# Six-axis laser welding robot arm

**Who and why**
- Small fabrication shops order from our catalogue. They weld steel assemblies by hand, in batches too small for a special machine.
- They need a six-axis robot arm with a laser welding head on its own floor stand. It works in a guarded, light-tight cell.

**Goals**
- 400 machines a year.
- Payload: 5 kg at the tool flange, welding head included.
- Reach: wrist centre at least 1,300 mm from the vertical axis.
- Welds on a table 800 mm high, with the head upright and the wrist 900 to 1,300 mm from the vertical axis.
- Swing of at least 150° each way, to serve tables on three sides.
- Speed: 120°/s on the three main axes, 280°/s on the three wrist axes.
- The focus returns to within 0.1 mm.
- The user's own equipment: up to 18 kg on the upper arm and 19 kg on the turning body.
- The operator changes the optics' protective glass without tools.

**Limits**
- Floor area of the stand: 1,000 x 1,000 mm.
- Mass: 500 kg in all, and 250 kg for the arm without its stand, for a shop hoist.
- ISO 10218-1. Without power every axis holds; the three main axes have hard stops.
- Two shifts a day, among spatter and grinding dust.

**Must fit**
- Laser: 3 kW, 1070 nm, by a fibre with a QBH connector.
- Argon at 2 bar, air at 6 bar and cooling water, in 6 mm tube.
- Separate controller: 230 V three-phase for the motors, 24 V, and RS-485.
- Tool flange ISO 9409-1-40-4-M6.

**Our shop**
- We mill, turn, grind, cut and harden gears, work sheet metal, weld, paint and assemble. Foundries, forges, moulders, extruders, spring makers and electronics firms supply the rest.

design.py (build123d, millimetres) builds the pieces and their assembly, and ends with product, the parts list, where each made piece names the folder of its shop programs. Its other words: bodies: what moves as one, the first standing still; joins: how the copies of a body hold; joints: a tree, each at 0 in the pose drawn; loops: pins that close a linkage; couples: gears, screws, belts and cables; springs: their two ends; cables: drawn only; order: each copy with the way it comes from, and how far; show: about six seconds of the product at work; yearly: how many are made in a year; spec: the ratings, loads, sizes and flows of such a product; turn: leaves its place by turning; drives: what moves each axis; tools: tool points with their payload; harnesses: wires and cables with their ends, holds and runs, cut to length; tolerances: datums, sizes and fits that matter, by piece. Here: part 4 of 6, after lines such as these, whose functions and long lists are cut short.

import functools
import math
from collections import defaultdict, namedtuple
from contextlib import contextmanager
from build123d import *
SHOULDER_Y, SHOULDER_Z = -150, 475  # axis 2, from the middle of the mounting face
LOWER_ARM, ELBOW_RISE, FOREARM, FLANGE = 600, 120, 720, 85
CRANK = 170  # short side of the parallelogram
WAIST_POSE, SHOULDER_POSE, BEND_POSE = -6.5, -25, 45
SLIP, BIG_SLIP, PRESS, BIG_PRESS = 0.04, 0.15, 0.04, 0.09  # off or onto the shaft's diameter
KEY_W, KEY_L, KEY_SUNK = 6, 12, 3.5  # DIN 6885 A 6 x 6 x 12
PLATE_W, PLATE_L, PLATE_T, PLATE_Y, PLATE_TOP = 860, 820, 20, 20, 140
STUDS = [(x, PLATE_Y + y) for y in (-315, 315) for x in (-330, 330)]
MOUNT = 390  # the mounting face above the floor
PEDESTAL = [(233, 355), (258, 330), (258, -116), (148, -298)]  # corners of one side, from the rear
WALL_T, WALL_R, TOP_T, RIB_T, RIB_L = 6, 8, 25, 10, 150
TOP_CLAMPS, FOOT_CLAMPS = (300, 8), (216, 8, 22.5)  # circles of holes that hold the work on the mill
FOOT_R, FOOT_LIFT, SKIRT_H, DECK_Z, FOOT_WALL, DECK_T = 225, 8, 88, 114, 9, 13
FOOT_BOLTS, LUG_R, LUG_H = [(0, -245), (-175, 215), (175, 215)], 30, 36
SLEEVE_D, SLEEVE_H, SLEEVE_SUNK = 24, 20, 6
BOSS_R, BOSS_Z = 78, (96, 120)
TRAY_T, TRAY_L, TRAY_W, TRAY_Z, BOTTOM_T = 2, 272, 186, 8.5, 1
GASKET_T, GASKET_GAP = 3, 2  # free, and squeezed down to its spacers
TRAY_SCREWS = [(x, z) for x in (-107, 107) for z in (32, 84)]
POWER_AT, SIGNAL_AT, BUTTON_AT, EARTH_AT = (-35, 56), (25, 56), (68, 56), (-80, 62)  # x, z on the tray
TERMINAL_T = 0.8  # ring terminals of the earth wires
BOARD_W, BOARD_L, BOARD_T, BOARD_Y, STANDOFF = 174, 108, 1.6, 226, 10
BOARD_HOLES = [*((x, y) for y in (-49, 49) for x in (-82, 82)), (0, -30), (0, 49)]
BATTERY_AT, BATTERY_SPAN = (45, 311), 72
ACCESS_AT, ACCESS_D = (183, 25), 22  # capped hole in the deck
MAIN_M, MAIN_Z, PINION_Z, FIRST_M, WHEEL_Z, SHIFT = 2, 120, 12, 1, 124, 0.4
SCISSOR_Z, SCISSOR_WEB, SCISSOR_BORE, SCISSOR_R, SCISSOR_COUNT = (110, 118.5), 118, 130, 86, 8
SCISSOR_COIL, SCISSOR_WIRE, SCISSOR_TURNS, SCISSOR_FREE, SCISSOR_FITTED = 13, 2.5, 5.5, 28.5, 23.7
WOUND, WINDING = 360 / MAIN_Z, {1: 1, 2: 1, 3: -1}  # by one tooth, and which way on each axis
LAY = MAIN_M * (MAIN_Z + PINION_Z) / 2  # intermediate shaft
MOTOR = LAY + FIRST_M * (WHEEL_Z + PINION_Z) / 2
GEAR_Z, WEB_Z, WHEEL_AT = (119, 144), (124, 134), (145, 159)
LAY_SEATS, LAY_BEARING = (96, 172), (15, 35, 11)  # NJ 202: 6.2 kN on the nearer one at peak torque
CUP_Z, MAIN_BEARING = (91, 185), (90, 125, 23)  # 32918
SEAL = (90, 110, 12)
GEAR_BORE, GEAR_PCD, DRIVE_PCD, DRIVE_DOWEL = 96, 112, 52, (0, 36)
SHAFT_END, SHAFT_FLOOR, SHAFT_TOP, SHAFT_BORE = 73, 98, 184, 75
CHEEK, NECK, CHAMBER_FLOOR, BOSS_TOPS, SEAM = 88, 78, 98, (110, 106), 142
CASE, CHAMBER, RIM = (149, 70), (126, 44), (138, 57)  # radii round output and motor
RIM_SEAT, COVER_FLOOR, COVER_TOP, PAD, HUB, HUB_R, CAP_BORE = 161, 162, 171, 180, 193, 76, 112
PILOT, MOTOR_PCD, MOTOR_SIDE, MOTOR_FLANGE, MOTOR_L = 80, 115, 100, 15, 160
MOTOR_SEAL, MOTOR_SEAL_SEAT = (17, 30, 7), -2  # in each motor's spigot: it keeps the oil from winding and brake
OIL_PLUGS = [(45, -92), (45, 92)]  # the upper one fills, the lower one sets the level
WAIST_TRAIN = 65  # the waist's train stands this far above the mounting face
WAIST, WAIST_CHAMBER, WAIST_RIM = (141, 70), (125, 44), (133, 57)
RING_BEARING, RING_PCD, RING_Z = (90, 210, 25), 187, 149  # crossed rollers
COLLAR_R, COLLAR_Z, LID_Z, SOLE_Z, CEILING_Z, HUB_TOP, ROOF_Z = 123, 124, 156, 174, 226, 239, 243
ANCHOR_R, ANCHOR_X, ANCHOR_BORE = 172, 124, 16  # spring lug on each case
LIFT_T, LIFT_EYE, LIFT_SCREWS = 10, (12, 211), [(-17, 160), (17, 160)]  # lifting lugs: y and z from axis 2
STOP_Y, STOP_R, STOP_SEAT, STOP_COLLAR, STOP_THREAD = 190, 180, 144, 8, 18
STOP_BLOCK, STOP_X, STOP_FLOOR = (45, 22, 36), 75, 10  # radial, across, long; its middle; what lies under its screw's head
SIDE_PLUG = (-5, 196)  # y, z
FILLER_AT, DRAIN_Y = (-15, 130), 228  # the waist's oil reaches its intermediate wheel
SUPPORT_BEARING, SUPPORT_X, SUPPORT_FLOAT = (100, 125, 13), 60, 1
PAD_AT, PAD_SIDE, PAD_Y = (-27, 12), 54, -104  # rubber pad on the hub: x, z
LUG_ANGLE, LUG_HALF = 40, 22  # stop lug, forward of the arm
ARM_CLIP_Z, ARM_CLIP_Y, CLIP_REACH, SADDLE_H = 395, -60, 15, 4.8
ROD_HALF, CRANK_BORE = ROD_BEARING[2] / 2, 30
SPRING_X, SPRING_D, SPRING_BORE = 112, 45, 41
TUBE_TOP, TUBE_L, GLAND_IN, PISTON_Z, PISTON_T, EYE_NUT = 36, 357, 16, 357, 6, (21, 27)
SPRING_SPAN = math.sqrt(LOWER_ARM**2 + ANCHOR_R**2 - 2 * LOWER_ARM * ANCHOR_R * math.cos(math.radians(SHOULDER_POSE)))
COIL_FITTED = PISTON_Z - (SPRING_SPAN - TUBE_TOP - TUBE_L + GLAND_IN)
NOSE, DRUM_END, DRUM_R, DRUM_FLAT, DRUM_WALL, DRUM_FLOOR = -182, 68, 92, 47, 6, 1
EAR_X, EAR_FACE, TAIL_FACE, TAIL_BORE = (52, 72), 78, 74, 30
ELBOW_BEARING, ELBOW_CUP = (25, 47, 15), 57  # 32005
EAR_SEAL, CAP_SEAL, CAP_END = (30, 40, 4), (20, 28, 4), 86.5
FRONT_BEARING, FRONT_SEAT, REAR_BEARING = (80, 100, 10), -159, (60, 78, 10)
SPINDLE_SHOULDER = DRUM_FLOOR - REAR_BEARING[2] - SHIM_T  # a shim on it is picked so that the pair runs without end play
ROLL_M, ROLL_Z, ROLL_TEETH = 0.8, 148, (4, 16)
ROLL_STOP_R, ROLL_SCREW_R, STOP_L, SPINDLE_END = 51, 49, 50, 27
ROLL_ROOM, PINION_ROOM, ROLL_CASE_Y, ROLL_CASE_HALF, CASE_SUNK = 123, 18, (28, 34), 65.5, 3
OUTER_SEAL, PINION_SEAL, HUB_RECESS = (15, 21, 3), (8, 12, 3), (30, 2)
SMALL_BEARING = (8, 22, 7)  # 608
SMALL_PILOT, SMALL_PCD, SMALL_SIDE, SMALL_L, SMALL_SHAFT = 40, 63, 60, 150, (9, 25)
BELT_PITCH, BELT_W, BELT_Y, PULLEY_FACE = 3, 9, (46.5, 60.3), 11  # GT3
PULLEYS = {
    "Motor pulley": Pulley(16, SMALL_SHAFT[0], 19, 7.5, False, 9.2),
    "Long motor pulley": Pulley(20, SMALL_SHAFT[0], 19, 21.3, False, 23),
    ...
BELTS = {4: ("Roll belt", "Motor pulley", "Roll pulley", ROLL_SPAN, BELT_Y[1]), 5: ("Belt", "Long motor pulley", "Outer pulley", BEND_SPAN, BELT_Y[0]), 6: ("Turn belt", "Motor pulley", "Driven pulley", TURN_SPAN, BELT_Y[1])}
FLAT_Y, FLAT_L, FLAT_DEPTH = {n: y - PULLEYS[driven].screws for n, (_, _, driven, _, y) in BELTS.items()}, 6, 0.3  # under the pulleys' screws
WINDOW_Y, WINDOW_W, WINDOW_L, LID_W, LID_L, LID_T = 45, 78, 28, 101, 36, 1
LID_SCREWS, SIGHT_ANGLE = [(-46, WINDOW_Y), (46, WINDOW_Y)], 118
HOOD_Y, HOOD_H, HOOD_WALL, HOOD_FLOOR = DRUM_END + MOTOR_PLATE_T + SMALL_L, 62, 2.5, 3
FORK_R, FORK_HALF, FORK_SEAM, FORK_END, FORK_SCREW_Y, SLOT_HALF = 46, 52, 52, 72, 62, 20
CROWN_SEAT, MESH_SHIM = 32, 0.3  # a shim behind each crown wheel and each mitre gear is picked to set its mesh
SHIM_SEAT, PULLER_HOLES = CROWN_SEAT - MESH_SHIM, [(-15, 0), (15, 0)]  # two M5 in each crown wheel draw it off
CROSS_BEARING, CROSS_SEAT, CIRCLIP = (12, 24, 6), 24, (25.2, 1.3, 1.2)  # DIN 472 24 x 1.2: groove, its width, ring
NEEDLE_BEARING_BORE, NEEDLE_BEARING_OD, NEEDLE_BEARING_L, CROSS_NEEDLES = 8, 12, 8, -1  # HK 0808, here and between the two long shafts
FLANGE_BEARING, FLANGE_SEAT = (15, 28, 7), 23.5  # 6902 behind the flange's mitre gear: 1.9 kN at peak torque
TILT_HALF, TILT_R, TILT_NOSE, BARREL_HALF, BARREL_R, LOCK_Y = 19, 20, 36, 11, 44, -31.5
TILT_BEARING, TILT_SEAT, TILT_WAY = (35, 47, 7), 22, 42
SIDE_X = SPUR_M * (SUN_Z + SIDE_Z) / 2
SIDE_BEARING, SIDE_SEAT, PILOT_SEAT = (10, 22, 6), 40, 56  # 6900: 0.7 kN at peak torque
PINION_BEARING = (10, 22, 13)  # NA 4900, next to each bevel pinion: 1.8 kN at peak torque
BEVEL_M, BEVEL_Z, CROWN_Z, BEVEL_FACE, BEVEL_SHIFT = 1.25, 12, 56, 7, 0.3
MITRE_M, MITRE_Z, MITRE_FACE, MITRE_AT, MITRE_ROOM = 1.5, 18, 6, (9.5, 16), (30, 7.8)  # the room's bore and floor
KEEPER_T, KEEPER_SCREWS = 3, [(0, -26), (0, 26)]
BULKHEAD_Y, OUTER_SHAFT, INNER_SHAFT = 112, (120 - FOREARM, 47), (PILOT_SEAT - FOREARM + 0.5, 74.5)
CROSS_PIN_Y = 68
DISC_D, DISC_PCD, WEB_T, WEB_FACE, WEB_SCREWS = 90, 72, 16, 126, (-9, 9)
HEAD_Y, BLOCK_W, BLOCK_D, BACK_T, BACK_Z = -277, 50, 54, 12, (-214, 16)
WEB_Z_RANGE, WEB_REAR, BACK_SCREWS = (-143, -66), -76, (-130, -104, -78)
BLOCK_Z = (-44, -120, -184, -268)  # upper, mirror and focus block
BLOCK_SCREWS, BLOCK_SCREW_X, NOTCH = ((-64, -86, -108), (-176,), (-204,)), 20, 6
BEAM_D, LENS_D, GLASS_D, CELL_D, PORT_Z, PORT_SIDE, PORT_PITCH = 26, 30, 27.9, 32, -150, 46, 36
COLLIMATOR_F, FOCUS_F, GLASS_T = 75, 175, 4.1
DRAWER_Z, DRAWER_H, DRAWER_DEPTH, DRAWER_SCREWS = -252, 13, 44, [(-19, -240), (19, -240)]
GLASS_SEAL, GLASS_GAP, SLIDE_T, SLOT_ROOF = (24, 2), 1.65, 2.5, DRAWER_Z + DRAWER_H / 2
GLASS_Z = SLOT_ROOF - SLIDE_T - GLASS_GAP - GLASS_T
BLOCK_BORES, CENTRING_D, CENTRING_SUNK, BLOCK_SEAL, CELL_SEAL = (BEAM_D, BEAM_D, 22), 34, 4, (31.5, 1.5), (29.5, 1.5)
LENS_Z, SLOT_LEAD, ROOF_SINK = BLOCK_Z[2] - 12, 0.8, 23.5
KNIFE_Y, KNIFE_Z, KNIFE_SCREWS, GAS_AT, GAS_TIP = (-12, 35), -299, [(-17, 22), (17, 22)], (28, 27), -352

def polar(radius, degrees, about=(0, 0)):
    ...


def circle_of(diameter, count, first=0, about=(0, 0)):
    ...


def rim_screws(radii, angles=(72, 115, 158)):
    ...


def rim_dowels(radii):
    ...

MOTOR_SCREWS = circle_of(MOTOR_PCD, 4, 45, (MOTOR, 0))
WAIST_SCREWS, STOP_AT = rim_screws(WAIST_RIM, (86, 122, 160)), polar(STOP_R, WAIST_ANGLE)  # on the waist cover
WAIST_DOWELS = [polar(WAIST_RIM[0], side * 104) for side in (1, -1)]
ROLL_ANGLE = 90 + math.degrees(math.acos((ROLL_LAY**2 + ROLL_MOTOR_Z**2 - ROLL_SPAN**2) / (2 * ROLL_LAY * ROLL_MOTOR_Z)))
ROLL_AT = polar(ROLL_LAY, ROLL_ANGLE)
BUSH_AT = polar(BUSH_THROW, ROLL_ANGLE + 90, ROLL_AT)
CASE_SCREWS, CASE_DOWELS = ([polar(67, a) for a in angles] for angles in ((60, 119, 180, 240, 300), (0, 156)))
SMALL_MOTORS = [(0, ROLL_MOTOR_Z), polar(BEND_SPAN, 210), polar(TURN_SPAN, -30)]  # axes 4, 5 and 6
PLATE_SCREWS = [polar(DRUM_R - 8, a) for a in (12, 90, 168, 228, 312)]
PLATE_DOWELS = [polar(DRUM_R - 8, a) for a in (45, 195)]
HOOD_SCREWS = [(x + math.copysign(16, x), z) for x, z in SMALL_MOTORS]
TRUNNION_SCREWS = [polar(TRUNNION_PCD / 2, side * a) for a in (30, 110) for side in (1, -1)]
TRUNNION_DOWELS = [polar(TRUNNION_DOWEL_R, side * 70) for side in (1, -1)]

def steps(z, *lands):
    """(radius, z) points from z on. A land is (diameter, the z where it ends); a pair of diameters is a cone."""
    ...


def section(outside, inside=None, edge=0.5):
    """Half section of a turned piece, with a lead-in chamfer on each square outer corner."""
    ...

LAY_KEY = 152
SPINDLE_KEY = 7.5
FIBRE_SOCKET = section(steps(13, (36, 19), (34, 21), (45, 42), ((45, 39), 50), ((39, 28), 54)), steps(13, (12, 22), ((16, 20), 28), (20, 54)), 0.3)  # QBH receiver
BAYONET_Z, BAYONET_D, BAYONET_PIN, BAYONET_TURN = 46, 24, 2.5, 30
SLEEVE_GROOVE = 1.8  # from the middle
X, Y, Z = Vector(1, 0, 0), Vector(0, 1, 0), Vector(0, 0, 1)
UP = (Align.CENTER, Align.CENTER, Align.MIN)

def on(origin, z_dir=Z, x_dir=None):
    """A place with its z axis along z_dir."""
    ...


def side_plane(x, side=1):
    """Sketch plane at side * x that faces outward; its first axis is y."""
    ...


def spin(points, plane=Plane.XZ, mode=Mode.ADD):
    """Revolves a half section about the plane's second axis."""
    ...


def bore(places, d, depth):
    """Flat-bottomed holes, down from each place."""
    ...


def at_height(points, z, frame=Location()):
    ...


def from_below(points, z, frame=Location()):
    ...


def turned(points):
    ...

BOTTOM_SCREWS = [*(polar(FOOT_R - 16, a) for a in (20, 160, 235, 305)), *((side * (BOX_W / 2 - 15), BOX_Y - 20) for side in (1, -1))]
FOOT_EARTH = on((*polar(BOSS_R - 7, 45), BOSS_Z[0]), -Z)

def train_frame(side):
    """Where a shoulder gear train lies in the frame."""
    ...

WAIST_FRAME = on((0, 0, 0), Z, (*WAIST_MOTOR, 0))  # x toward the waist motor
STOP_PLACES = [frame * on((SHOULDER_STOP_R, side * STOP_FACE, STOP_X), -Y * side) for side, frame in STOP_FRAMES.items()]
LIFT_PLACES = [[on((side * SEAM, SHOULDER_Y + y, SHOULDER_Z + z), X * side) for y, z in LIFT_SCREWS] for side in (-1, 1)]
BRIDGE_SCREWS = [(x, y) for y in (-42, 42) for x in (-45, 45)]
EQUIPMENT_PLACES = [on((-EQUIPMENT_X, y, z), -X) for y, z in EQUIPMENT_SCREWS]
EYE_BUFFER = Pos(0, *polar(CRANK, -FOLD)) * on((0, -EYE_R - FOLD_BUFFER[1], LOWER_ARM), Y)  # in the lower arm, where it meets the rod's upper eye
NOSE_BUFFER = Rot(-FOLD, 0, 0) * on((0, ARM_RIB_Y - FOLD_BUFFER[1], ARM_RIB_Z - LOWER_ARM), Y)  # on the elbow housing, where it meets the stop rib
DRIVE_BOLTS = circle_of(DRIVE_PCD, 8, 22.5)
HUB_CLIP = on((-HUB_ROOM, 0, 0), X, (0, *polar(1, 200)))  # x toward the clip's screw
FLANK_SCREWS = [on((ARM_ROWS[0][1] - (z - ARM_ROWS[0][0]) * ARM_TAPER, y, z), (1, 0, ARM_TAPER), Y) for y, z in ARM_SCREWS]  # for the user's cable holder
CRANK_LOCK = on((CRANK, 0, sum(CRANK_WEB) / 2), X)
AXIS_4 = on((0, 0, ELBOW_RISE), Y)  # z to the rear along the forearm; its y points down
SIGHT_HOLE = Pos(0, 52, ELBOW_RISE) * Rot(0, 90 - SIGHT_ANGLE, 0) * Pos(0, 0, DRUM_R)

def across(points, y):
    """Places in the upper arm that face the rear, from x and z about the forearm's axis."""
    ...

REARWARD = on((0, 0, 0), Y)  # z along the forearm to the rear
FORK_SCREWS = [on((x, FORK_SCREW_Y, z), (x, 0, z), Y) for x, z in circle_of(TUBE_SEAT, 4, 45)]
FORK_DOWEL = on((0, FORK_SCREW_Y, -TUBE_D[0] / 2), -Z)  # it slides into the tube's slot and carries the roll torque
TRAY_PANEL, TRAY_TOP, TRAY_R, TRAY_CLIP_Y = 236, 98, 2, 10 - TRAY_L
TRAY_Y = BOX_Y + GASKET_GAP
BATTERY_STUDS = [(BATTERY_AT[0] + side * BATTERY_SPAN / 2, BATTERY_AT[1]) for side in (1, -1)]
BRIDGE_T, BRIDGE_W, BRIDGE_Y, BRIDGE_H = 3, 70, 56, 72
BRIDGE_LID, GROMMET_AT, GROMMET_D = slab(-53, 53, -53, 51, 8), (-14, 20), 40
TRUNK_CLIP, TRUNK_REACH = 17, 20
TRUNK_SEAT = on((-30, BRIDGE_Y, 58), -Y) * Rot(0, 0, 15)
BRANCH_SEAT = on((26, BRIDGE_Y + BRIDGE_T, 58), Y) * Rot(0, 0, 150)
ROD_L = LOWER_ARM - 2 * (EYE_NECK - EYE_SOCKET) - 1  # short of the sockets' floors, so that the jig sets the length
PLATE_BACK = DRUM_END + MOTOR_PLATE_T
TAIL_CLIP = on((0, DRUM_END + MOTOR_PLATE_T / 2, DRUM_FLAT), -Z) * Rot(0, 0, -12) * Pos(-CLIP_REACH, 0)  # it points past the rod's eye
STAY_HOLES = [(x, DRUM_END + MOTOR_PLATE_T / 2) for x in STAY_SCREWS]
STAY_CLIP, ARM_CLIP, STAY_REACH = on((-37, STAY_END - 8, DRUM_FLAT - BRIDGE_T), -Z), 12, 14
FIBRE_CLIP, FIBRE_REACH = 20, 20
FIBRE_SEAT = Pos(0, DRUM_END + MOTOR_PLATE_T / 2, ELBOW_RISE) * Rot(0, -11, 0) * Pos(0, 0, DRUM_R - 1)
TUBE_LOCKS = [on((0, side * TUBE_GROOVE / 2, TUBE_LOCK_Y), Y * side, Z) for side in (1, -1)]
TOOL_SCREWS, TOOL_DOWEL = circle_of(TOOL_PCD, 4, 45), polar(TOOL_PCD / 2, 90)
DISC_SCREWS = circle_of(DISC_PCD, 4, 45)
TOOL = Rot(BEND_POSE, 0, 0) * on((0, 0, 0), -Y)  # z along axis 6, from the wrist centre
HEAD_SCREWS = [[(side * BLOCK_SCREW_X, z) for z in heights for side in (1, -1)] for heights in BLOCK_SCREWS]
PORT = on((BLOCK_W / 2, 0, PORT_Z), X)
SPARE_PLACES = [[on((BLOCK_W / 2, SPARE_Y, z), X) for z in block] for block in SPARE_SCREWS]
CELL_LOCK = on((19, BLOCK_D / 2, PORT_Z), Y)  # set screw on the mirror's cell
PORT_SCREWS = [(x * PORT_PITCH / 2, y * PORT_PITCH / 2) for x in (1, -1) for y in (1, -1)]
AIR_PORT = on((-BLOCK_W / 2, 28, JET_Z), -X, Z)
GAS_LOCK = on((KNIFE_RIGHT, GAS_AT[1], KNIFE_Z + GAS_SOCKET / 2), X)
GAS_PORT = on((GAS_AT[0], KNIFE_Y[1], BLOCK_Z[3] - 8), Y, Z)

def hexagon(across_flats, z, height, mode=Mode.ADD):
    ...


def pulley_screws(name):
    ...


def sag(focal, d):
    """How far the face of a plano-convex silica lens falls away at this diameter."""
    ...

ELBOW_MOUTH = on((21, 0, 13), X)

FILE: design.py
def make_gas_elbow():
    with BuildPart() as elbow:
        spin(section(steps(-4, (5, 4), (12.8, 13))))
        hexagon(8, 0, 4)
        with Locations(ELBOW_MOUTH):
            add(turned(section(steps(-27.6, (13, -2.5), (10, 0)))))
        bore([(0, 0, 13)], 2.5, 17)
        bore([ELBOW_MOUTH], 3, 23)
        bore([ELBOW_MOUTH], 6.2, 17)
    return elbow.part


def make_mirror_cell():
    """A dichroic mirror at 45 degrees in a round cell."""
    with BuildPart() as cell:
        spin(section(steps(-42, (CELL_D - 0.1, -3.2), (CELL_SEAL[0], -1.2), (CELL_D - 0.1, 0)), edge=0.2))
        with Locations(on((0, 0, -BLOCK_W / 2), Y)):
            Cylinder(BEAM_D / 2 - 2, CELL_D, mode=Mode.SUBTRACT)
            Box(BEAM_D - 3, 28, 1.5, rotation=(45, 0, 0))
    return cell.part


def make_thumb_screw():
    return turned(section(steps(-16, (3, 0), (6, 6), (10, 14)), edge=0.3))


PLUG_TOP, NIPPLE_L, NIPPLES = 147, 24, [on((0, 6, z), (0, 1, 2)) for z in (70, 112)]  # for the cooling water


def make_fibre_socket():
    with BuildPart() as socket:
        spin(FIBRE_SOCKET)
        with Locations(Pos(0, 0, BAYONET_Z - BAYONET_PIN / 2) * Rot(0, 0, BAYONET_TURN)):
            Cylinder(BAYONET_D / 2 + 0.2, BAYONET_PIN + SLIP, align=UP, mode=Mode.SUBTRACT)
            Box(BAYONET_D + 0.6, BAYONET_PIN + 0.5, 10, align=UP, mode=Mode.SUBTRACT)
    return socket.part


def make_fibre_plug():
    with BuildPart() as plug:
        spin(section(steps(22, ((16 - SLIP, 20 - SLIP), 28), (20 - SLIP, 54), (24, 62), (20, 92), (17, 132), ((17, 13), PLUG_TOP))))
        with Locations(on((0, 0, BAYONET_Z), X)):
            Cylinder(BAYONET_PIN / 2, BAYONET_D)
        with Locations(*NIPPLES):
            Cylinder(3, NIPPLE_L, align=UP)
    return plug.part


BASE = Pos(0, 0, MOUNT)
FRAME = BASE * Rot(0, 0, WAIST_POSE)
SHOULDER = FRAME * Pos(0, SHOULDER_Y, SHOULDER_Z)
LOWER = SHOULDER * Rot(SHOULDER_POSE, 0, 0)
UPPER = LOWER * Pos(0, 0, LOWER_ARM) * Rot(-SHOULDER_POSE, 0, 0)
ROD = SHOULDER * Pos(0, CRANK, 0) * Rot(SHOULDER_POSE, 0, 0)
WRIST = UPPER * Pos(0, -FOREARM, ELBOW_RISE)
TILT = WRIST * Rot(BEND_POSE, 0, 0)
AXIS_6 = WRIST * TOOL
HEAD = WRIST * Pos(0, HEAD_Y, 0)
ELBOW_Y, ELBOW_Z = polar(LOWER_ARM, 90 + SHOULDER_POSE)
SPRING = SHOULDER * on((0, 0, ANCHOR_R), (0, ELBOW_Y, ELBOW_Z - ANCHOR_R), X)


def point(frame, x=0, y=0, z=0):
    return [round(v, 4) for v in (frame * Pos(x, y, z)).position]


def way(frame, direction=Z):
    return [round(v, 7) for v in (frame * Pos(Vector(direction).normalized())).position - frame.position]


def turn_of(place, frame):
    """The angle of a place's x axis about the frame's z axis."""
    x = Vector(way(place, X))
    return math.degrees(math.atan2(x.dot(Vector(way(frame, Y))), x.dot(Vector(way(frame, X)))))


def in_mesh(turn, teeth, mate_teeth, toward=0):
    """How a mate stands to a gear that is turned by turn; it lies in the direction toward."""
    return toward + 180 - ((turn - toward) * teeth + 180) / mate_teeth


# ---------------------------------------------------------------- copies, in the order of assembly
# Screws are class 12.9. Each thread without a locking nut gets medium thread locker; the joint faces of the four gear cases, and the
# faces and screws of the waist bearing's inner ring, get anaerobic sealant. These films, the oil and the grease are not listed
places, bodies, joins, order = defaultdict(list), defaultdict(list, base=[]), [], [[]]


def copy(piece, place, body, **held):
    """Registers a copy; held names the copies it is joined to, as press="Frame-1"."""
    places[piece].append(place)
    name = f"{piece}-{len(places[piece])}"
    bodies[body].append(name)
    joins.extend([name, other, how] for how, others in held.items() for other in ([others] if isinstance(others, str) else others or []))
    return name


def put(names, coming=None, travel=60, **more):
    order[-1].append({"put": names, **({"from": coming, "travel": travel} if coming else {}), **more})


def fit(piece, place, body, coming=Z, travel=60, **held):
    """One copy in a step of its own; coming is given in the copy's own frame."""
    name = copy(piece, place, body, **held)
    put([name], way(place, coming) if order[-1] else None, travel)
    return name


def fit_all(piece, spots, body, coming=Z, travel=60, **held):
    put([copy(piece, place, body, **held) for place in spots], way(spots[0], coming), travel)


def screws(d, length, spots, body):
    fit_all(f"Screw M{d}x{length}", spots, body, Z, length + d + 5)


def bearing(kind, place, outer, inner, coming=Z, travel=40):
    """outer and inner: the body of each ring and the copy it is pressed on, if any."""
    put([copy(f"{kind} {ring}", place, body, press=host) for ring, (body, host) in (("outer", outer), ("inner", inner))], way(place, coming), travel)


@contextmanager
def group(name, coming=None, travel=100, **more):
    order.append([])
    yield
    built = order.pop()
    order[-1].append({"group": name, "steps": built})
    put(["@" + name], coming, travel, **more)


def motor(kind, place, rotor_turn, body, number, travel):
    brake_z, resolver_z = {"Main": (94, 130), "Wrist": (84, 116)}[kind]
    parts = [copy(f"{kind} motor", place, body), copy(f"{kind} rotor", place * Rot(0, 0, rotor_turn), f"rotor {number}")]
    parts += [copy(f"{kind} brake", place * Pos(0, 0, brake_z), body), copy(f"{kind} resolver", place * Pos(0, 0, resolver_z), body)]
    put(parts, way(place) if travel else None, travel)


LAY_ENDS = [Pos(0, 0, LAY_SEATS[0]), on((0, 0, LAY_SEATS[1]), -Z)]


def lay_outer_ring(train, which, housing):
    """These bearings come apart: each ring is pressed on the bench, and the two slide together as the case is closed."""
    fit("Bearing NJ202 outer", train * Pos(LAY, 0, 0) * LAY_ENDS[which], "frame", Z, 70, press=housing)


def scissor_gear(number, place, body):
    wound = -WOUND * WINDING[number]
    fit("Scissor ring", place * Rot(0, 0, wound), body, Z, 80)
    put([copy("Scissor spring", place * spot * on((0, -SCISSOR_FITTED / 2, WEB_Z[0]), Y), body) for spot in PolarLocations(SCISSOR_R, SCISSOR_COUNT, wound / 2)], way(place), 80)
    fit("Main gear", place, body, Z, 80)


def intermediate(number, train, gear_place):
    """Builds and sets in an intermediate shaft; gives the turn of the motor's pinion."""
    turn = in_mesh(turn_of(gear_place, train), MAIN_Z, PINION_Z)
    place, body = train * Pos(LAY, 0, 0) * Rot(0, 0, turn), f"intermediate {number}"
    with group(body, way(train), 90):
        shaft = fit("Intermediate shaft", place, body)
        fit("Key", place * on((10 - KEY_SUNK, 0, LAY_KEY), X, Z), body, Z, 20)
        fit("Intermediate wheel", place, body, Z, 40, press=shaft)
        if number == 1:
            fit("Grease disc", place * Pos(0, 0, WHEEL_AT[1]), body, Z, 20)
        for journal in LAY_ENDS:
            fit("Bearing NJ202 inner", place * journal, body, -Z, 20, press=shaft)
    return in_mesh(turn, WHEEL_Z, PINION_Z)


def main_motor(number, train, turn, clocked=0):
    place = train * Pos(MOTOR, 0, PAD) * Rot(0, 0, clocked)
    with group(f"motor {number}", way(train), 60):
        motor("Main", place, turn - clocked, "frame", number, 0)
        fit("Motor seal", place * on((0, 0, MOTOR_SEAL_SEAT), -Z), "frame", Z, 45, press=f"Main motor-{number}")
        put([copy("Motor O-ring", place * Pos(0, 0, -4.75), "frame")], way(place, -Z), 45)
    fit_all("Screw M8x25", at_height(MOTOR_SCREWS, PAD + MOTOR_FLANGE, train), "frame", Z, MOTOR_L + 30)


def build_stand():
    fit("Floor plate", Pos(0, 0, PLATE_TOP - PLATE_T), "base")
    with group("pedestal", [0, 0, 1], 100):
        top = fit("Pedestal top", BASE, "base")
        wall = fit("Pedestal wall", Pos(0, 0, PLATE_TOP), "base", -Z, weld=[top, "Floor plate-1"])  # MAG fillet welds
        for side in (1, -1):
            for y in (-60, 160):
                fit("Pedestal rib", on((side * (PEDESTAL[1][0] - WALL_T), y - side * RIB_T / 2, PLATE_TOP), Y * side, X * -side), "base", -Y, 240, weld=[top, wall])
        fit("Pedestal back", Pos(0, 0, PLATE_TOP), "base", Y, weld=[top, wall, "Floor plate-1"])
    for k, place in enumerate(at_height(STUDS, 0)):
        with group(f"levelling foot {k + 1}", [0, 0, -1], 60):
            put([copy(f"Levelling {part}", place, "base") for part in ("foot", "pad", "stud")])
            fit("Nut M20", place * Pos(0, 0, PLATE_TOP - PLATE_T - 18), "base", Z, 75)
    fit_all("Washer M20", at_height(STUDS, PLATE_TOP), "base")
    fit_all("Thin nut M20", at_height(STUDS, PLATE_TOP + 3), "base")
    fit_all("Locating sleeve", at_height(FOOT_BOLTS[1:], SLEEVE_H / 2 - SLEEVE_SUNK, BASE), "base")


def build_waist():
    lid, train = FRAME * WAIST_FRAME, FRAME * WAIST_FRAME * Pos(0, 0, WAIST_TRAIN)
    fit("Foot", BASE, "base")
    fit_all("Small plug", at_height(circle_of(*FOOT_CLAMPS), DECK_Z, BASE), "base", press="Foot-1")
    with group("gearbox", [0, 0, 1], 60):
        fit("Waist cover", lid, "frame")
        lay_outer_ring(train, 0, "Waist cover-1")
        fit("Waist seal", lid * Pos(0, 0, COLLAR_Z), "frame", -Z, press="Waist cover-1")
        put([copy("Waist bearing outer", lid * Pos(0, 0, RING_Z), "frame"), copy("Waist bearing inner", BASE * Pos(0, 0, RING_Z), "base")], [0, 0, 1])
        screws(8, 30, at_height(circle_of(RING_PCD, 12), SOLE_Z - 8.6, lid), "frame")
        fit("Waist hub", BASE, "base", Z, 90)
        scissor_gear(1, BASE * Pos(0, 0, WAIST_TRAIN), "base")
        screws(8, 35, at_height(circle_of(GEAR_PCD, 12), WAIST_TRAIN + WEB_Z[1], BASE), "base")
        fit("Seal ring", BASE, "base", -Z)
        turn = intermediate(1, train, BASE)
        fit_all("Dowel 8x20", at_height(WAIST_DOWELS, SOLE_Z - 9, lid), "frame", press="Waist cover-1")
        with group("frame", [0, 0, 1], 90):
            fit("Frame", FRAME, "frame")
            lay_outer_ring(train, 1, "Frame-1")
            fit("Seal 90", FRAME * on((0, 0, CEILING_Z + SEAL[2]), -Z), "frame", Z, 70, press="Frame-1")
            for side in (-1, 1):
                fit("Seal 90", FRAME * train_frame(side) * Pos(0, 0, NECK), "frame", Z, 80, press="Frame-1")
                fit("Bearing 32918 cup", FRAME * train_frame(side) * Pos(0, 0, CUP_Z[0]), "frame", press="Frame-1")
                lay_outer_ring(FRAME * train_frame(side), 0, "Frame-1")
        screws(8, 30, from_below(WAIST_SCREWS, LID_Z + 2, lid), "frame")
        stop = lid * on((*STOP_AT, STOP_SEAT), -Z)
        pin = fit("Waist stop", stop, "frame")
        fit("Waist buffer", stop * Pos(0, 0, STOP_COLLAR), "frame", glue=pin)
        fit("Oil plug", lid * on((DRAIN_Y, 0, LID_Z + 2), -Z), "frame")
        fit("Filler plug", FRAME * Pos(*FILLER_AT, ROOF_Z - 2), "frame")
        main_motor(1, train, turn, -90)
        fit("Oil plug", FRAME * on((WAIST[0] - 2, *SIDE_PLUG), X), "frame")
        screws(8, 16, [FRAME * place for place in EQUIPMENT_PLACES], "frame")  # they shut the holes until equipment is fitted
        fit("Harness bracket", FRAME * Pos(0, 0, ROOF_Z), "frame")
        screws(5, 12, at_height(BRIDGE_SCREWS, ROOF_Z + BRIDGE_T, FRAME), "frame")
    screws(8, 65, from_below(circle_of(GEAR_PCD, 12), BOSS_Z[0], BASE), "base")
    fit("Deck plug", BASE * Pos(*ACCESS_AT, 94), "base", press="Foot-1")


def build_shoulder():
    crank = SHOULDER * on((0, 0, 0), X)
    for place in STOP_PLACES:
        fit("Stop block", FRAME * place, "frame", Z, 40)
        screws(6, 20, [FRAME * place * Pos(0, 0, STOP_FLOOR)], "frame")
    with group("lower arm", way(SHOULDER, (0, *polar(1, 90 + LUG_ANGLE))), 300):
        fit("Lower arm", LOWER, "lower arm")
        for clip, coming in ((LOWER * HUB_CLIP, Z), (LOWER * on((0, ARM_CLIP_Y, ARM_CLIP_Z), Y), Z)):
            fit("Tie saddle", clip, "lower arm", coming, 140)
            screws(5, 12, [clip * Pos(CLIP_REACH, 0, 2)], "lower arm")
        with group("crank", path=[[-31 * v for v in way(crank)], [200 * v for v in way(LOWER, (0, 2, -1))]]):
            fit("Crank", crank, "crank")
            fit("Crank pin", crank * Pos(CRANK, 0, 0), "crank", -Z, press="Crank-1")
            fit("Set screw M6x16", crank * CRANK_LOCK * Pos(0, 0, CRANK_BORE / 2 - 1 + 16), "crank", Z, 25)
        bearing("Bearing 61820", crank * Pos(0, 0, SUPPORT_X), ("lower arm", None), ("crank", "Crank-1"))
        pad = LOWER * on((PAD_AT[0], PAD_Y, PAD_AT[1]), -Y)
        fit("Stop pad", pad, "lower arm")
        screws(6, 20, [pad * Pos(0, 0, 4)], "lower arm")
        fit("Elbow buffer", LOWER * EYE_BUFFER, "lower arm")
        fit_all("Button screw M5x10", [LOWER * place for place in FLANK_SCREWS], "lower arm")
    for number, side, link, body, host in ((2, -1, LOWER * Location(side_plane(0, -1)), "lower arm", "Lower arm-1"), (3, 1, crank, "crank", "Crank-1")):
        train = FRAME * train_frame(side)
        outer = train * on((0, 0, CUP_Z[1]), -Z)
        with group(f"output {number}", way(train), 90):
            shaft = fit("Output shaft", link, body)
            fit("Dowel 8x20", link * Pos(*DRIVE_DOWEL, SHAFT_END - 8), body, -Z, press=shaft)
            scissor_gear(number, link, body)
            screws(8, 20, at_height(circle_of(GEAR_PCD, 12), WEB_Z[1], link), body)
            fit("Bearing 32918 cone", train * Pos(0, 0, CUP_Z[0]), body, -Z, press=shaft)
            fit("Abutment ring", link, body)
            fit("Bearing 32918 cone", outer, body, -Z, press=shaft)
        fit_all("Screw M10x45", at_height(DRIVE_BOLTS, SHAFT_FLOOR, link), body, Z, 140)
        fit("Shaft plug", link * Pos(0, 0, SHAFT_TOP), body, press=shaft)  # keeps the oil from these screws' holes
        turn = intermediate(number, train, link)
        fit_all("Dowel 8x20", at_height(rim_dowels(RIM), SEAM - 12, train), "frame", press="Frame-1")
        with group(f"cover {number}", way(train), 70):
            cover = fit("Gear cover", train, "frame")
            fit("Preload shim", train * Pos(0, 0, CUP_Z[1]), "frame", -Z)
            fit("Bearing 32918 cup", outer, "frame", press=cover)
            lay_outer_ring(train, 1, cover)
        screws(8, 35, at_height(rim_screws(RIM), RIM_SEAT, train), "frame")
        fit("Hub cap", train, "frame", glue=cover)  # retaining compound, which also seals it
        fit_all("Filler plug", at_height(OIL_PLUGS, COVER_TOP, train), "frame")
        main_motor(number, train, turn)


def screwed_pulley(piece, place, body):
    fit(piece, place, body, -Z)
    length = 5 if PULLEYS[piece].hub_l else 4
    for screw, sunk in zip(pulley_screws(piece), (FLAT_DEPTH, 0)):
        fit(f"Set screw M4x{length}", place * screw * Pos(0, 0, PULLEYS[piece].hole / 2 - sunk + length), body, Z, 40)


def driven_pulley(number, shaft, body, at=(0, 0)):
    """Its hub is toward the wrist; its belt is laid between its flanges."""
    belt, _, piece, _, y = BELTS[number]
    with group(f"pulley of {body}", way(shaft), 60):
        screwed_pulley(piece, shaft * on((0, 0, y), -Z), body)
    x, z = SMALL_MOTORS[number - 4]
    put([copy(belt, UPPER * across([at], y)[0] * Rot(0, 0, math.degrees(math.atan2(at[1] - z, x - at[0]))), "upper arm")], in_place="wound")


def wrist_motor(number):
    """Its pulley slides into the slack belt; then it is shifted outward and screwed down."""
    _, driver, _, _, y = BELTS[number]
    place, wheel = (UPPER * across([SMALL_MOTORS[number - 4]], level)[0] for level in (PLATE_BACK, y))
    with group(f"motor {number}", way(place), 60):
        motor("Wrist", place, 0, "upper arm", number, 0)
        screwed_pulley(driver, wheel, f"rotor {number}")
    fit_all("Washer M4", at_height(circle_of(SMALL_PCD, 4, 45), 7, place), "upper arm")
    screws(4, 16, at_height(circle_of(SMALL_PCD, 4, 45), 7.8, place), "upper arm")


def build_wrist():
    rear = WRIST * REARWARD
    left, right = (TILT * Location(side_plane(0, side)) for side in (-1, 1))
    fit("Wrist fork", WRIST, "forearm")
    fit("Dowel 6x12", WRIST * FORK_DOWEL * Pos(0, 0, -12), "forearm", Z, 20, press="Wrist fork-1")
    with group("tilt housing", way(AXIS_6), 80):
        fit("Tilt housing", TILT, "tilt")
        bearing("Bearing HK0808", right * Pos(0, 0, CROSS_NEEDLES), ("tilt", "Tilt housing-1"), ("tilt", None))
        with group("flange", way(AXIS_6), 40):
            fit("Flange sleeve", AXIS_6, "tilt")
            bearing("Bearing 6902", AXIS_6 * Pos(0, 0, FLANGE_SEAT), ("tilt", "Flange sleeve-1"), ("flange", "Tool flange-1"), -Z)
            bearing("Bearing 6803", AXIS_6 * Pos(0, 0, 63), ("tilt", "Flange sleeve-1"), ("flange", "Tool flange-1"))
            fit("Flange seal", AXIS_6 * on((0, 0, 74), -Z), "tilt", -Z, press="Flange sleeve-1")
            fit("Tool flange", AXIS_6, "flange", Z, 80)
            fit("Flange nut", AXIS_6 * on((0, 0, FLANGE_SEAT), -Z), "flange")
            fit("Mitre gear", AXIS_6 * Rot(0, 0, 180 / MITRE_Z), "flange", -Z, press="Tool flange-1")
            fit("Sleeve shim", AXIS_6 * Pos(0, 0, TILT_NOSE), "tilt", -Z)
        fit("Set screw M4x4", TILT * Pos(0, LOCK_Y, TILT_R), "tilt", Z, 40)
    for place in (left, right):
        fit("Tilt shim", place, "tilt")
        bearing("Bearing 61807", place * Pos(0, 0, TILT_SEAT), ("forearm", "Wrist fork-1"), ("tilt", None))
    with group("bend trunnion", way(left), 60):
        trunnion = fit("Bend trunnion", left, "tilt")
        fit_all("Dowel 5x12", at_height(TRUNNION_DOWELS, TILT_HALF - 2 - 6, left), "tilt", -Z, 20, press=[trunnion, "Tilt housing-1"])
    fit_all("Screw M5x16", at_height(TRUNNION_SCREWS, 25, left), "tilt")
    with group("cross shaft", way(right), 60):
        fit("Turn trunnion", right, "tilt")
        bearing("Bearing 6901", right * Pos(0, 0, CROSS_SEAT), ("tilt", "Turn trunnion-1"), ("cross shaft", "Cross shaft-1"), -Z)
        fit("Circlip 24", right * Pos(0, 0, CROSS_SEAT - CIRCLIP[2]), "tilt", -Z, 20)
        fit("Mesh shim", right * Pos(0, 0, CROSS_SEAT - MESH_SHIM), "cross shaft", -Z)
        fit("Cross shaft", right, "cross shaft", -Z)
        fit("Cross spacer", right * Pos(0, 0, CROSS_SEAT + CROSS_BEARING[2]), "cross shaft")
        fit("Mitre gear", right, "cross shaft", -Z, press="Cross shaft-1")
    shafts = {number: rear * Pos(side * SIDE_X, 0, 0) * Rot(0, 0, 90 - 90 * side + 180 / BEVEL_Z) for number, side in ((5, -1), (6, 1))}
    bearing("Bearing 608", rear * Pos(0, 0, PILOT_SEAT), ("forearm", "Wrist fork-1"), ("inner shaft", "Inner shaft-1"))
    with group("side shafts", way(rear), 60):  # their gears are pressed on at the bench, with the keeper between gear and bearing
        fit("Bearing keeper", rear * Pos(0, 0, FORK_END), "forearm")
        for number, gear, coming in ((5, on((0, 0, 96), -Z), -Z), (6, Pos(0, 0, 76), Z)):
            place, body = shafts[number], f"side shaft {number}"
            with group(body, way(rear, -Z), 60):
                shaft = fit("Bevel pinion", place, body)
                bearing("Bearing NA4900", place * Pos(0, 0, SIDE_SEAT), ("forearm", None), (body, shaft), Z, 60)
                for spacer, its_body in (("Pinion spacer", body), ("Outer spacer", "forearm")):
                    fit(spacer, place * Pos(0, 0, SIDE_SEAT + PINION_BEARING[2]), its_body)
                bearing("Bearing 6900", place * Pos(0, 0, FORK_END - SIDE_BEARING[2]), ("forearm", None), (body, shaft))
            fit("Side gear", place * gear, body, coming, press=shaft)
            fit("Set screw M4x5", place * gear * on((4 + 5, 0, 14), X), body, Z, 10)
    screws(4, 12, at_height(KEEPER_SCREWS, FORK_END + KEEPER_T, rear), "forearm")
    for place, body, host in ((left, "tilt", trunnion), (right, "cross shaft", "Cross shaft-1")):
        fit("Mesh shim", place * Pos(0, 0, SHIM_SEAT), body)
        fit("Crown wheel", place * Pos(0, 0, SIDE_X), body, press=host)
        fit("Large washer M4", place * Pos(0, 0, 38), body)
        screws(4, 8, [place * Pos(0, 0, 39)], body)
        cap = fit("Wrist cap", place, "forearm", press="Wrist fork-1")
        fit("Grease plug", place * Pos(0, 0, FORK_HALF + 4), "forearm", press=cap)

def build_upper_arm():
    axis, rear = UPPER * AXIS_4, WRIST * REARWARD
    keyed = axis * Rot(0, 0, -90)
    fit("Elbow housing", UPPER, "upper arm")
    fit("Elbow buffer", UPPER * NOSE_BUFFER, "upper arm")
    for side in (-1, 1):
        fit("Ear seal", UPPER * Location(side_plane(EAR_X[0] + 0.5, side)), "upper arm", press="Elbow housing-1")
        fit("Bearing 32005 cup", UPPER * Location(side_plane(ELBOW_CUP, side)), "upper arm", press="Elbow housing-1")
    bearing("Bearing 61816", axis * Pos(0, 0, FRONT_SEAT - FRONT_BEARING[2]), ("upper arm", "Elbow housing-1"), ("forearm", "Spindle-1"), -Z)
    fit("Seal 90", axis * Pos(0, 0, NOSE), "upper arm", -Z, press="Elbow housing-1")
    bearing("Bearing 61812", axis * Pos(0, 0, DRUM_FLOOR - REAR_BEARING[2]), ("upper arm", "Elbow housing-1"), ("forearm", "Spindle-1"), Z, 90)
    with group("forearm", way(axis, -Z), 240):
        fit("Forearm tube", axis, "forearm")
        fit("Spindle", keyed, "forearm", press="Forearm tube-1")
        fit("Spindle shim", axis * Pos(0, 0, SPINDLE_SHOULDER), "forearm")
        for lock in TUBE_LOCKS:
            fit("Set screw M5x8", axis * lock * Pos(0, 0, 8), "forearm", Z, 15)
        fit("Bulkhead", rear, "forearm", -Z, 80, press="Forearm tube-1")
        bearing("Bearing 6805", rear * Pos(0, 0, BULKHEAD_Y), ("forearm", "Bulkhead-1"), ("outer shaft", "Bend pinion-1"), -Z, 80)
        with group("outer shaft", way(axis, -Z), 730):
            fit("Bend pinion", rear, "outer shaft")
            bearing("Bearing HK0808", rear * Pos(0, 0, BULKHEAD_Y), ("outer shaft", "Bend pinion-1"), ("outer shaft", None))
            fit("Outer shaft", axis, "outer shaft", press="Bend pinion-1")
            fit("Set screw M4x4", rear * on((0, 7.5 + 4, 129), Y), "outer shaft", Z, 10)
        bearing("Bearing 6802", axis * Pos(0, 0, SPINDLE_END - 5), ("forearm", "Spindle-1"), ("outer shaft", "Outer shaft-1"))
    pinion = UPPER * across([ROLL_AT], 0)[0]
    with group("eccentric bush", way(axis), 90):
        bush = fit("Eccentric bush", UPPER * across([BUSH_AT], DRUM_FLOOR)[0] * Rot(0, 0, 90 - ROLL_ANGLE), "upper arm", glue="Elbow housing-1")  # slow retaining compound
        bearing("Bearing 608", pinion * Pos(0, 0, DRUM_FLOOR - SMALL_BEARING[2]), ("upper arm", bush), ("intermediate 4", "Roll pinion-1"))
    put([copy("Key", keyed * on((30 - KEY_SUNK, 0, SPINDLE_KEY), X, Z), "forearm")], path=[[10 * v for v in way(keyed, X)], [80 * v for v in way(axis)]])
    fit("Roll gear", keyed, "forearm", Z, 80)
    fit("Lock nut KM12", axis * Pos(0, 0, ROLL_TEETH[1]), "forearm")
    screws(6, 12, [keyed * Pos(ROLL_SCREW_R, 0, ROLL_TEETH[1])], "forearm")
    fit("Roll pinion", pinion * Rot(0, 0, in_mesh(-90, ROLL_Z, PINION_Z, -ROLL_ANGLE)), "intermediate 4", Z, 90)
    fit_all("Dowel 6x12", [UPPER * p for p in across(CASE_DOWELS, DRUM_FLOOR - 6)], "upper arm", Z, 80, press="Elbow housing-1")
    with group("roll case", way(axis), 80):
        case = fit("Roll case", UPPER, "upper arm")
        for piece, shaft, size in (("Outer seal", axis, OUTER_SEAL), ("Pinion seal", pinion, PINION_SEAL)):
            fit(piece, shaft * on((0, 0, ROLL_CASE_Y[0] + size[2]), -Z), "upper arm", Z, 40, press=case)
    screws(4, 40, [UPPER * p for p in across(CASE_SCREWS, ROLL_CASE_Y[1] - CASE_SUNK)], "upper arm")
    driven_pulley(5, axis, "outer shaft")
    with group("inner shaft", way(axis, -Z), 760):
        fit("Inner shaft", axis, "inner shaft")
        fit("Turn pinion", rear, "inner shaft", -Z)
        fit("Cross pin", rear * on((-6, 0, CROSS_PIN_Y), X), "inner shaft", Z, 20, press=["Turn pinion-1", "Inner shaft-1"])
    with group("wrist", way(axis, -Z), 60):
        build_wrist()
    for place in FORK_SCREWS:
        fit("Button screw M5x10", WRIST * place * Pos(0, 0, 2.65), "forearm", Z, 20)
    for number, shaft, body, at in ((4, places["Roll pinion"][0], "intermediate 4", ROLL_AT), (6, axis, "inner shaft", (0, 0))):
        driven_pulley(number, shaft, body, at)
        fit("Shim ring 8", shaft * Pos(0, 0, BELT_Y[1] + PULLEY_FACE / 2 + 1), body)
    fit_all("Dowel 6x12", [UPPER * p for p in across(PLATE_DOWELS, DRUM_END - 6)], "upper arm", press="Elbow housing-1")
    with group("motor plate", way(axis), 70):
        fit("Motor plate", UPPER, "upper arm")
        bearing("Bearing 608", pinion * Pos(0, 0, DRUM_END), ("upper arm", "Motor plate-1"), ("intermediate 4", "Roll pinion-1"), -Z)
        bearing("Bearing 608", axis * Pos(0, 0, DRUM_END), ("upper arm", "Motor plate-1"), ("inner shaft", "Inner shaft-1"), -Z)
        stop = UPPER * across([(0, -ROLL_STOP_R)], DRUM_END)[0] * on((0, 0, 0), -Z)
        pin = fit("Stop pin", stop, "upper arm")
        fit("Buffer sleeve", stop * Pos(0, 0, STOP_L - 16), "upper arm", glue=pin)
        fit("Tie saddle", UPPER * TAIL_CLIP, "upper arm")
        screws(5, 12, [UPPER * TAIL_CLIP * Pos(CLIP_REACH, 0, 2)], "upper arm")
    screws(5, 20, [UPPER * p for p in across(PLATE_SCREWS, PLATE_BACK - 5.5)], "upper arm")
    for number in BELTS:
        wrist_motor(number)
    fit("Belt cover", UPPER * Pos(0, 0, DRUM_FLAT - LID_T), "upper arm", -Z, 110)
    screws(4, 8, from_below(LID_SCREWS, DRUM_FLAT - LID_T, UPPER), "upper arm")
    fit("Deck plug", UPPER * SIGHT_HOLE, "upper arm", press="Elbow housing-1")
    fit("Harness stay", UPPER * Pos(0, 0, DRUM_FLAT - BRIDGE_T), "upper arm", -Z, 110)
    screws(5, 12, from_below(STAY_HOLES, DRUM_FLAT - BRIDGE_T, UPPER), "upper arm")


def build_linkage():
    with group("upper arm", way(LOWER), 120):
        build_upper_arm()
    for side in (-1, 1):
        place = LOWER * Pos(0, 0, LOWER_ARM) * Location(side_plane(0, side))
        stub = fit("Stub shaft", place, "lower arm", Z, 70)
        fit("Elbow shim", place, "lower arm", Z, 90)
        fit("Bearing 32005 cone", place * Pos(0, 0, ELBOW_CUP), "lower arm", Z, 90, press=stub)
        fit("Lock nut KM5", place * Pos(0, 0, ELBOW_CUP + ELBOW_BEARING[2]), "lower arm", Z, 70)
        cap = fit("Elbow cap", place, "upper arm", Z, 70, press="Elbow housing-1")
        fit("Cap seal", place * on((0, 0, CAP_END), -Z), "upper arm", -Z, 70, press=cap)
    eyes = [ROD * on((0, 0, 0), X, Z), ROD * on((0, 0, LOWER_ARM), -X, -Z)]
    with group("rod", path=[[-33 * v for v in way(ROD, X)], [320 * v for v in way(FRAME, Y)]]):
        fit("Rod tube", ROD * Pos(0, 0, (LOWER_ARM - ROD_L) / 2), "rod")
        for eye in eyes:
            fit("Rod eye", eye, "rod", -X, weld="Rod tube-1")  # TIG, in a jig that holds the pivots' distance
        for k, (eye, inner) in enumerate(zip(eyes, (("crank", "Crank pin-1"), ("upper arm", "Tail pin-1")))):
            bearing("Bearing NNF5005", eye * Pos(0, 0, -ROD_HALF), ("rod", f"Rod eye-{k + 1}"), inner)
    fit("End washer", eyes[0] * on((0, 0, -ROD_HALF), -Z), "crank", Z, 30)
    screws(8, 16, [eyes[0] * on((0, 0, -ROD_HALF - 4), -Z)], "crank")
    fit("Tail pin", eyes[1], "upper arm", -Z, 160, press="Elbow housing-1")
    fit("Tail sleeve", eyes[1], "upper arm", Z, 80)
    fit("End washer", eyes[1] * Pos(0, 0, TAIL_FACE + 0.3), "upper arm")
    screws(8, 16, [eyes[1] * Pos(0, 0, TAIL_FACE + 4.3)], "upper arm")
    for side, name in ((-1, "right"), (1, "left")):
        low = SPRING * Pos(side * SPRING_X, 0, 0)
        high, rod, tube = low * Pos(0, 0, SPRING_SPAN), f"{name} pull rod", f"{name} spring tube"
        with group(f"{name} spring", path=[[33 * v for v in way(SPRING, X * side)], [200 * v for v in way(SPRING, -Y)]], turn={"at": point(high), "axis": way(SPRING, X), "angle": -30}):
            fit("Pull rod", low, rod)
            fit("Piston", low, rod)
            screws(8, 20, [low * Pos(0, 0, PISTON_Z + PISTON_T)], rod)
            for coil in ("Inner spring", "Balance spring"):
                fit(coil, low * Pos(0, 0, PISTON_Z - COIL_FITTED), tube, -Z, 340)
            fit("Spring gland", high * Pos(0, 0, -TUBE_TOP - TUBE_L), tube, -Z)
            fit("Spring tube", high, tube, Z, 340)
            fit("Spring cap", high, tube)
            for eye, body, pin in ((low * on((0, 0, 0), X, -Z), rod, "frame"), (high * on((0, 0, 0), X, Z), tube, "lower arm")):
                with group(f"eye of the {body}", way(eye, X), 60):
                    put([copy("Rod end", eye, body), copy("Rod end ball", eye, pin)])
                    fit("Thin nut M12", eye * on((-EYE_NUT[0], 0, 0), -X), body, Z, 40)
        anchor = SPRING * Location(side_plane(0, side))
        fit("Anchor pin", anchor, "frame", Z, 70, press="Frame-1")
        fit("Locking nut M12", anchor * on((0, 0, SPRING_X - 8), -Z), "frame", Z, 18)
        fit("Lifting lug", SHOULDER * on((SEAM if side > 0 else -SEAM - LIFT_T, 0, 0), X), "frame", Z * side)
        screws(8, 20, [FRAME * place * Pos(0, 0, LIFT_T) for place in LIFT_PLACES[side > 0]], "frame")
        fit("Locking nut M12", high * Location(side_plane(8, side)), "lower arm", Z, 20)


TRAY = BASE * Pos(0, TRAY_Y, 0)
BOARD = BASE * Pos(0, BOARD_Y, TRAY_Z + TRAY_T + STANDOFF)
HOOD = UPPER * on((0, HOOD_Y, ELBOW_RISE), -Y)


def panel(at, y=TRAY_T):
    return TRAY * on((at[0], y, at[1]), Y)


def bolted_clip(piece, place, reach, body):
    fit(piece, place, body, Z, 20)
    screws(5, 12, [place * Pos(reach, 0, 2)], body)
    fit("Locking nut M5", place * on((reach, 0, -BRIDGE_T), -Z), body, Z, 9)


def build_covers():
    bolted_clip("Tie saddle", FRAME * Pos(0, 0, ROOF_Z) * BRANCH_SEAT, CLIP_REACH, "frame")
    fit("Tray gasket", TRAY * on((0, GASKET_T - GASKET_GAP, 0), -Y), "base", -Z, glue="Foot-1")
    fit_all("Gasket spacer", [panel(at, -GASKET_GAP) for at in TRAY_SCREWS], "base")
    with group("connector tray", [0, 1, 0], 290):
        fit("Connector tray", TRAY, "base")
        fit_all("Standoff", at_height(BOARD_HOLES, -STANDOFF - TRAY_T, BOARD), "base", -Z, press="Connector tray-1")
        fit_all("Stud M3", at_height(BATTERY_STUDS, TRAY_Z, BASE), "base", -Z, press="Connector tray-1")
        clip = TRAY * Pos(0, TRAY_CLIP_Y, TRAY_Z + TRAY_T)
        fit("Stud M5", clip * Pos(CLIP_REACH, 0, -TRAY_T), "base", -Z, press="Connector tray-1")
        fit("Tie saddle", clip, "base")
        fit("Locking nut M5", clip * Pos(CLIP_REACH, 0, 2), "base")
        fit("Measuring board", BOARD, "base")
        screws(3, 6, at_height(BOARD_HOLES, BOARD_T, BOARD), "base")
        fit("Battery", BASE * Pos(*BATTERY_AT, TRAY_Z + TRAY_T), "base")
        fit_all("Locking nut M3", at_height(BATTERY_STUDS, TRAY_Z + TRAY_T + 2, BASE), "base")
        for piece, at in (("Power socket", POWER_AT), ("Signal socket", SIGNAL_AT), ("Brake button", BUTTON_AT)):
            fit(piece, panel(at), "base")
            fit(piece + " nut", panel(at, 0) * on((0, 0, 0), -Z), "base", Z, 32)
        screws(5, 16, [panel(EARTH_AT)], "base")
        fit("Earth nut", panel(EARTH_AT, 0) * on((0, 0, 0), -Z), "base", Z, 20)
        fit("Locking nut M5", panel(EARTH_AT, -4.7 - TERMINAL_T) * on((0, 0, 0), -Z), "base", Z, 20)
    fit("Waist grommet", FRAME * Pos(*GROMMET_AT, ROOF_Z), "frame", Z, 20, snap="Harness bracket-1")
    bolted_clip("Trunk clip", FRAME * Pos(0, 0, ROOF_Z) * TRUNK_SEAT, TRUNK_REACH, "frame")
    bolted_clip("Harness clip", UPPER * STAY_CLIP, STAY_REACH, "upper arm")
    screws(5, 10, [BASE * FOOT_EARTH * Pos(0, 0, TERMINAL_T)], "base")
    screws(5, 16, [panel(at) for at in TRAY_SCREWS], "base")
    fit("Bottom plate", BASE * Pos(0, 0, FOOT_LIFT - BOTTOM_T), "base", -Z)
    fit_all("Button screw M5x10", from_below(BOTTOM_SCREWS, FOOT_LIFT - BOTTOM_T, BASE), "base")
    fit("Rear cover", HOOD, "upper arm", -Z)
    fit_all("Washer M4", from_below(HOOD_SCREWS, -HOOD_FLOOR, HOOD), "upper arm", Z, 80)
    fit_all("Screw M4x10", from_below(HOOD_SCREWS, -HOOD_FLOOR - 0.8, HOOD), "upper arm", Z, 80)


def centring_sleeve(number):
    place = HEAD * Pos(0, 0, BLOCK_Z[number])
    with group(f"centring sleeve {number}", way(place), 20):
        fit("Centring sleeve", place, "flange")
        for side in (1, -1):
            fit("Block O-ring", place * Pos(0, 0, side * SLEEVE_GROOVE), "flange", Z * side, 10)


def build_head():
    fit("Dowel 6x12", AXIS_6 * Pos(*TOOL_DOWEL, FLANGE - 6), "flange", press="Tool flange-1")
    fit("Adapter disc", AXIS_6, "flange")
    screws(6, 12, at_height(TOOL_SCREWS, FLANGE + 3.5, AXIS_6), "flange")
    fit("Insulating disc", AXIS_6, "flange")
    with group("bracket", way(AXIS_6), 40):
        fit("Bracket web", WRIST, "flange")
        fit("Bracket hub", AXIS_6, "flange", -Z)
        screws(6, 30, [AXIS_6 * on((0, y, 111), -Z) for y in WEB_SCREWS], "flange")
        back = HEAD * on((0, BLOCK_D / 2, 0), -Y)
        fit("Back plate", back, "flange")
        screws(6, 20, [back * Pos(0, z, -6.5) for z in BACK_SCREWS], "flange")
    screws(5, 20, at_height(DISC_SCREWS, 107, AXIS_6), "flange")
    front = HEAD * on((0, -BLOCK_D / 2, 0), -Y)
    with group("optics", way(front), 60):
        fit("Focus block", HEAD, "flange")
        fit("Focusing lens", HEAD * Pos(0, 0, LENS_Z), "flange")
        fit("Lens ring", HEAD * Pos(0, 0, LENS_Z + 3 + sag(FOCUS_F, LENS_D) - sag(FOCUS_F, 27)), "flange")
        fit("Nozzle", HEAD, "flange", -Z)
        fit("Air knife", HEAD, "flange", -Z)
        screws(4, 40, from_below(KNIFE_SCREWS, KNIFE_Z, HEAD), "flange")
        fit("Gas tube", HEAD * Pos(*GAS_AT), "flange", -Z)
        fit("Set screw M4x5", HEAD * GAS_LOCK * Pos(0, 0, -SLIP / 2), "flange", Z, 20)
        for port in (GAS_PORT, AIR_PORT):
            fit("Gas elbow", HEAD * port, "flange", Z, 20)
        centring_sleeve(2)
        with group("mirror block", way(HEAD), 60):
            fit("Mirror block", HEAD, "flange")
            with group("mirror cell", way(HEAD * PORT), 60):
                fit("Mirror cell", HEAD * PORT, "flange")
                fit("Cell O-ring", HEAD * PORT * Pos(0, 0, -2.2), "flange", Z, 10)
            fit("Set screw M4x10", HEAD * CELL_LOCK * Pos(0, 0, CELL_D / 2 + 9.95 - BLOCK_D / 2), "flange", Z, 20)
        centring_sleeve(1)
        with group("collimator", way(HEAD), 60):
            fit("Upper block", HEAD, "flange")
            fit("Lens mount", HEAD, "flange")
            fit("Collimating lens", HEAD * on((0, 0, -26 + sag(COLLIMATOR_F, LENS_D) - sag(COLLIMATOR_F, BEAM_D + 0.6)), -Z), "flange", -Z, glue="Lens mount-1")
            fit("Collimator barrel", HEAD, "flange")
            fit("Fibre socket", HEAD, "flange")
    screws(4, 60, at_height([p for block in HEAD_SCREWS for p in block], -NOTCH, front), "flange")
    screws(6, 8, [HEAD * place for block in SPARE_PLACES for place in block], "flange")
    fit("Port cover", HEAD * PORT, "flange")
    screws(3, 10, at_height(PORT_SCREWS, 4, HEAD * PORT), "flange")
    with group("drawer", way(front), 60):
        fit("Glass drawer", front, "flange")
        fit("Cover glass", HEAD * Pos(0, 0, GLASS_Z), "flange")
        fit("Glass O-ring", HEAD * Pos(0, 0, GLASS_Z + GLASS_T + GLASS_GAP / 2), "flange")
        fit("Slide ring", HEAD * Pos(0, 0, SLOT_ROOF), "flange")
    fit_all("Thumb screw", at_height(DRAWER_SCREWS, 10, front), "flange")
    put([copy("Fibre plug", HEAD, "flange")], way(HEAD), turn={"at": point(HEAD), "axis": way(HEAD), "angle": BAYONET_TURN})
    fit("Fibre clip", UPPER * FIBRE_SEAT * Pos(-FIBRE_REACH, 0, 0), "upper arm")
    screws(5, 12, [UPPER * FIBRE_SEAT * Pos(0, 0, 2)], "upper arm")


build_stand()
with group("arm", [0, 0, 1], 60):
    build_waist()
    build_shoulder()
    build_linkage()
    build_covers()
for spot, (x, y) in zip(at_height(FOOT_BOLTS, LUG_H, BASE), FOOT_BOLTS):
    for piece, z in (("Washer M16", 0), ("Screw M16x65", 3)):
        put([copy(piece, spot * Pos(0, 0, z), "base")], path=[[0, 0, 70], [2 * x, 2 * y, 0]])
build_head()

# ---------------------------------------------------------------- materials, finishes and bought units
S235, S355, C45, ALLOY = "mild steel S235", "structural steel S355", "steel C45", "alloy steel 42CrMo4"
GEAR_STEEL, IRON, ALU, CAST_ALU = "case-hardening steel 16MnCr5", "cast iron", "aluminium 6061-T6", "aluminium A356"
WHITE, GREY, STEEL, BLACKENED = "#deddd7 paint", "#4b4f57 paint", "steel", "blackened steel"
SILVER, BLUE, BLACK = "anodised aluminium", "#16256e anodised aluminium", "#151619 anodised aluminium"
MOUNT_UNIT = "machine levelling mount 200 mm, M20 stud, 2500 kg"
RING_UNIT = "bolted crossed roller bearing 90 x 210 x 25, static 76.8 kN"
MAIN_UNIT = "AC servo motor 230 V, 1 kW, 4.8 N m, 2100 rpm, 4.5 A, with pinion, spring brake and resolver"
WRIST_UNIT = "AC servo motor 230 V, 200 W, 0.64 N m, 3000 rpm, 1.3 A, with spring brake and resolver"
ROD_END_UNIT = "spring eye with a sealed spherical bearing 12 x 16 and an M12 stud, 19 kN"
ROD_UNIT = "double-row cylindrical roller bearing NNF 5005, 25 x 47 x 30, sealed, static 62 kN"
NEEDLE_UNIT = "drawn cup needle bearing HK0808, 8 x 12 x 8"
PINION_UNIT = "needle roller bearing NA 4900 with inner ring, 10 x 22 x 13, static 9.2 kN"
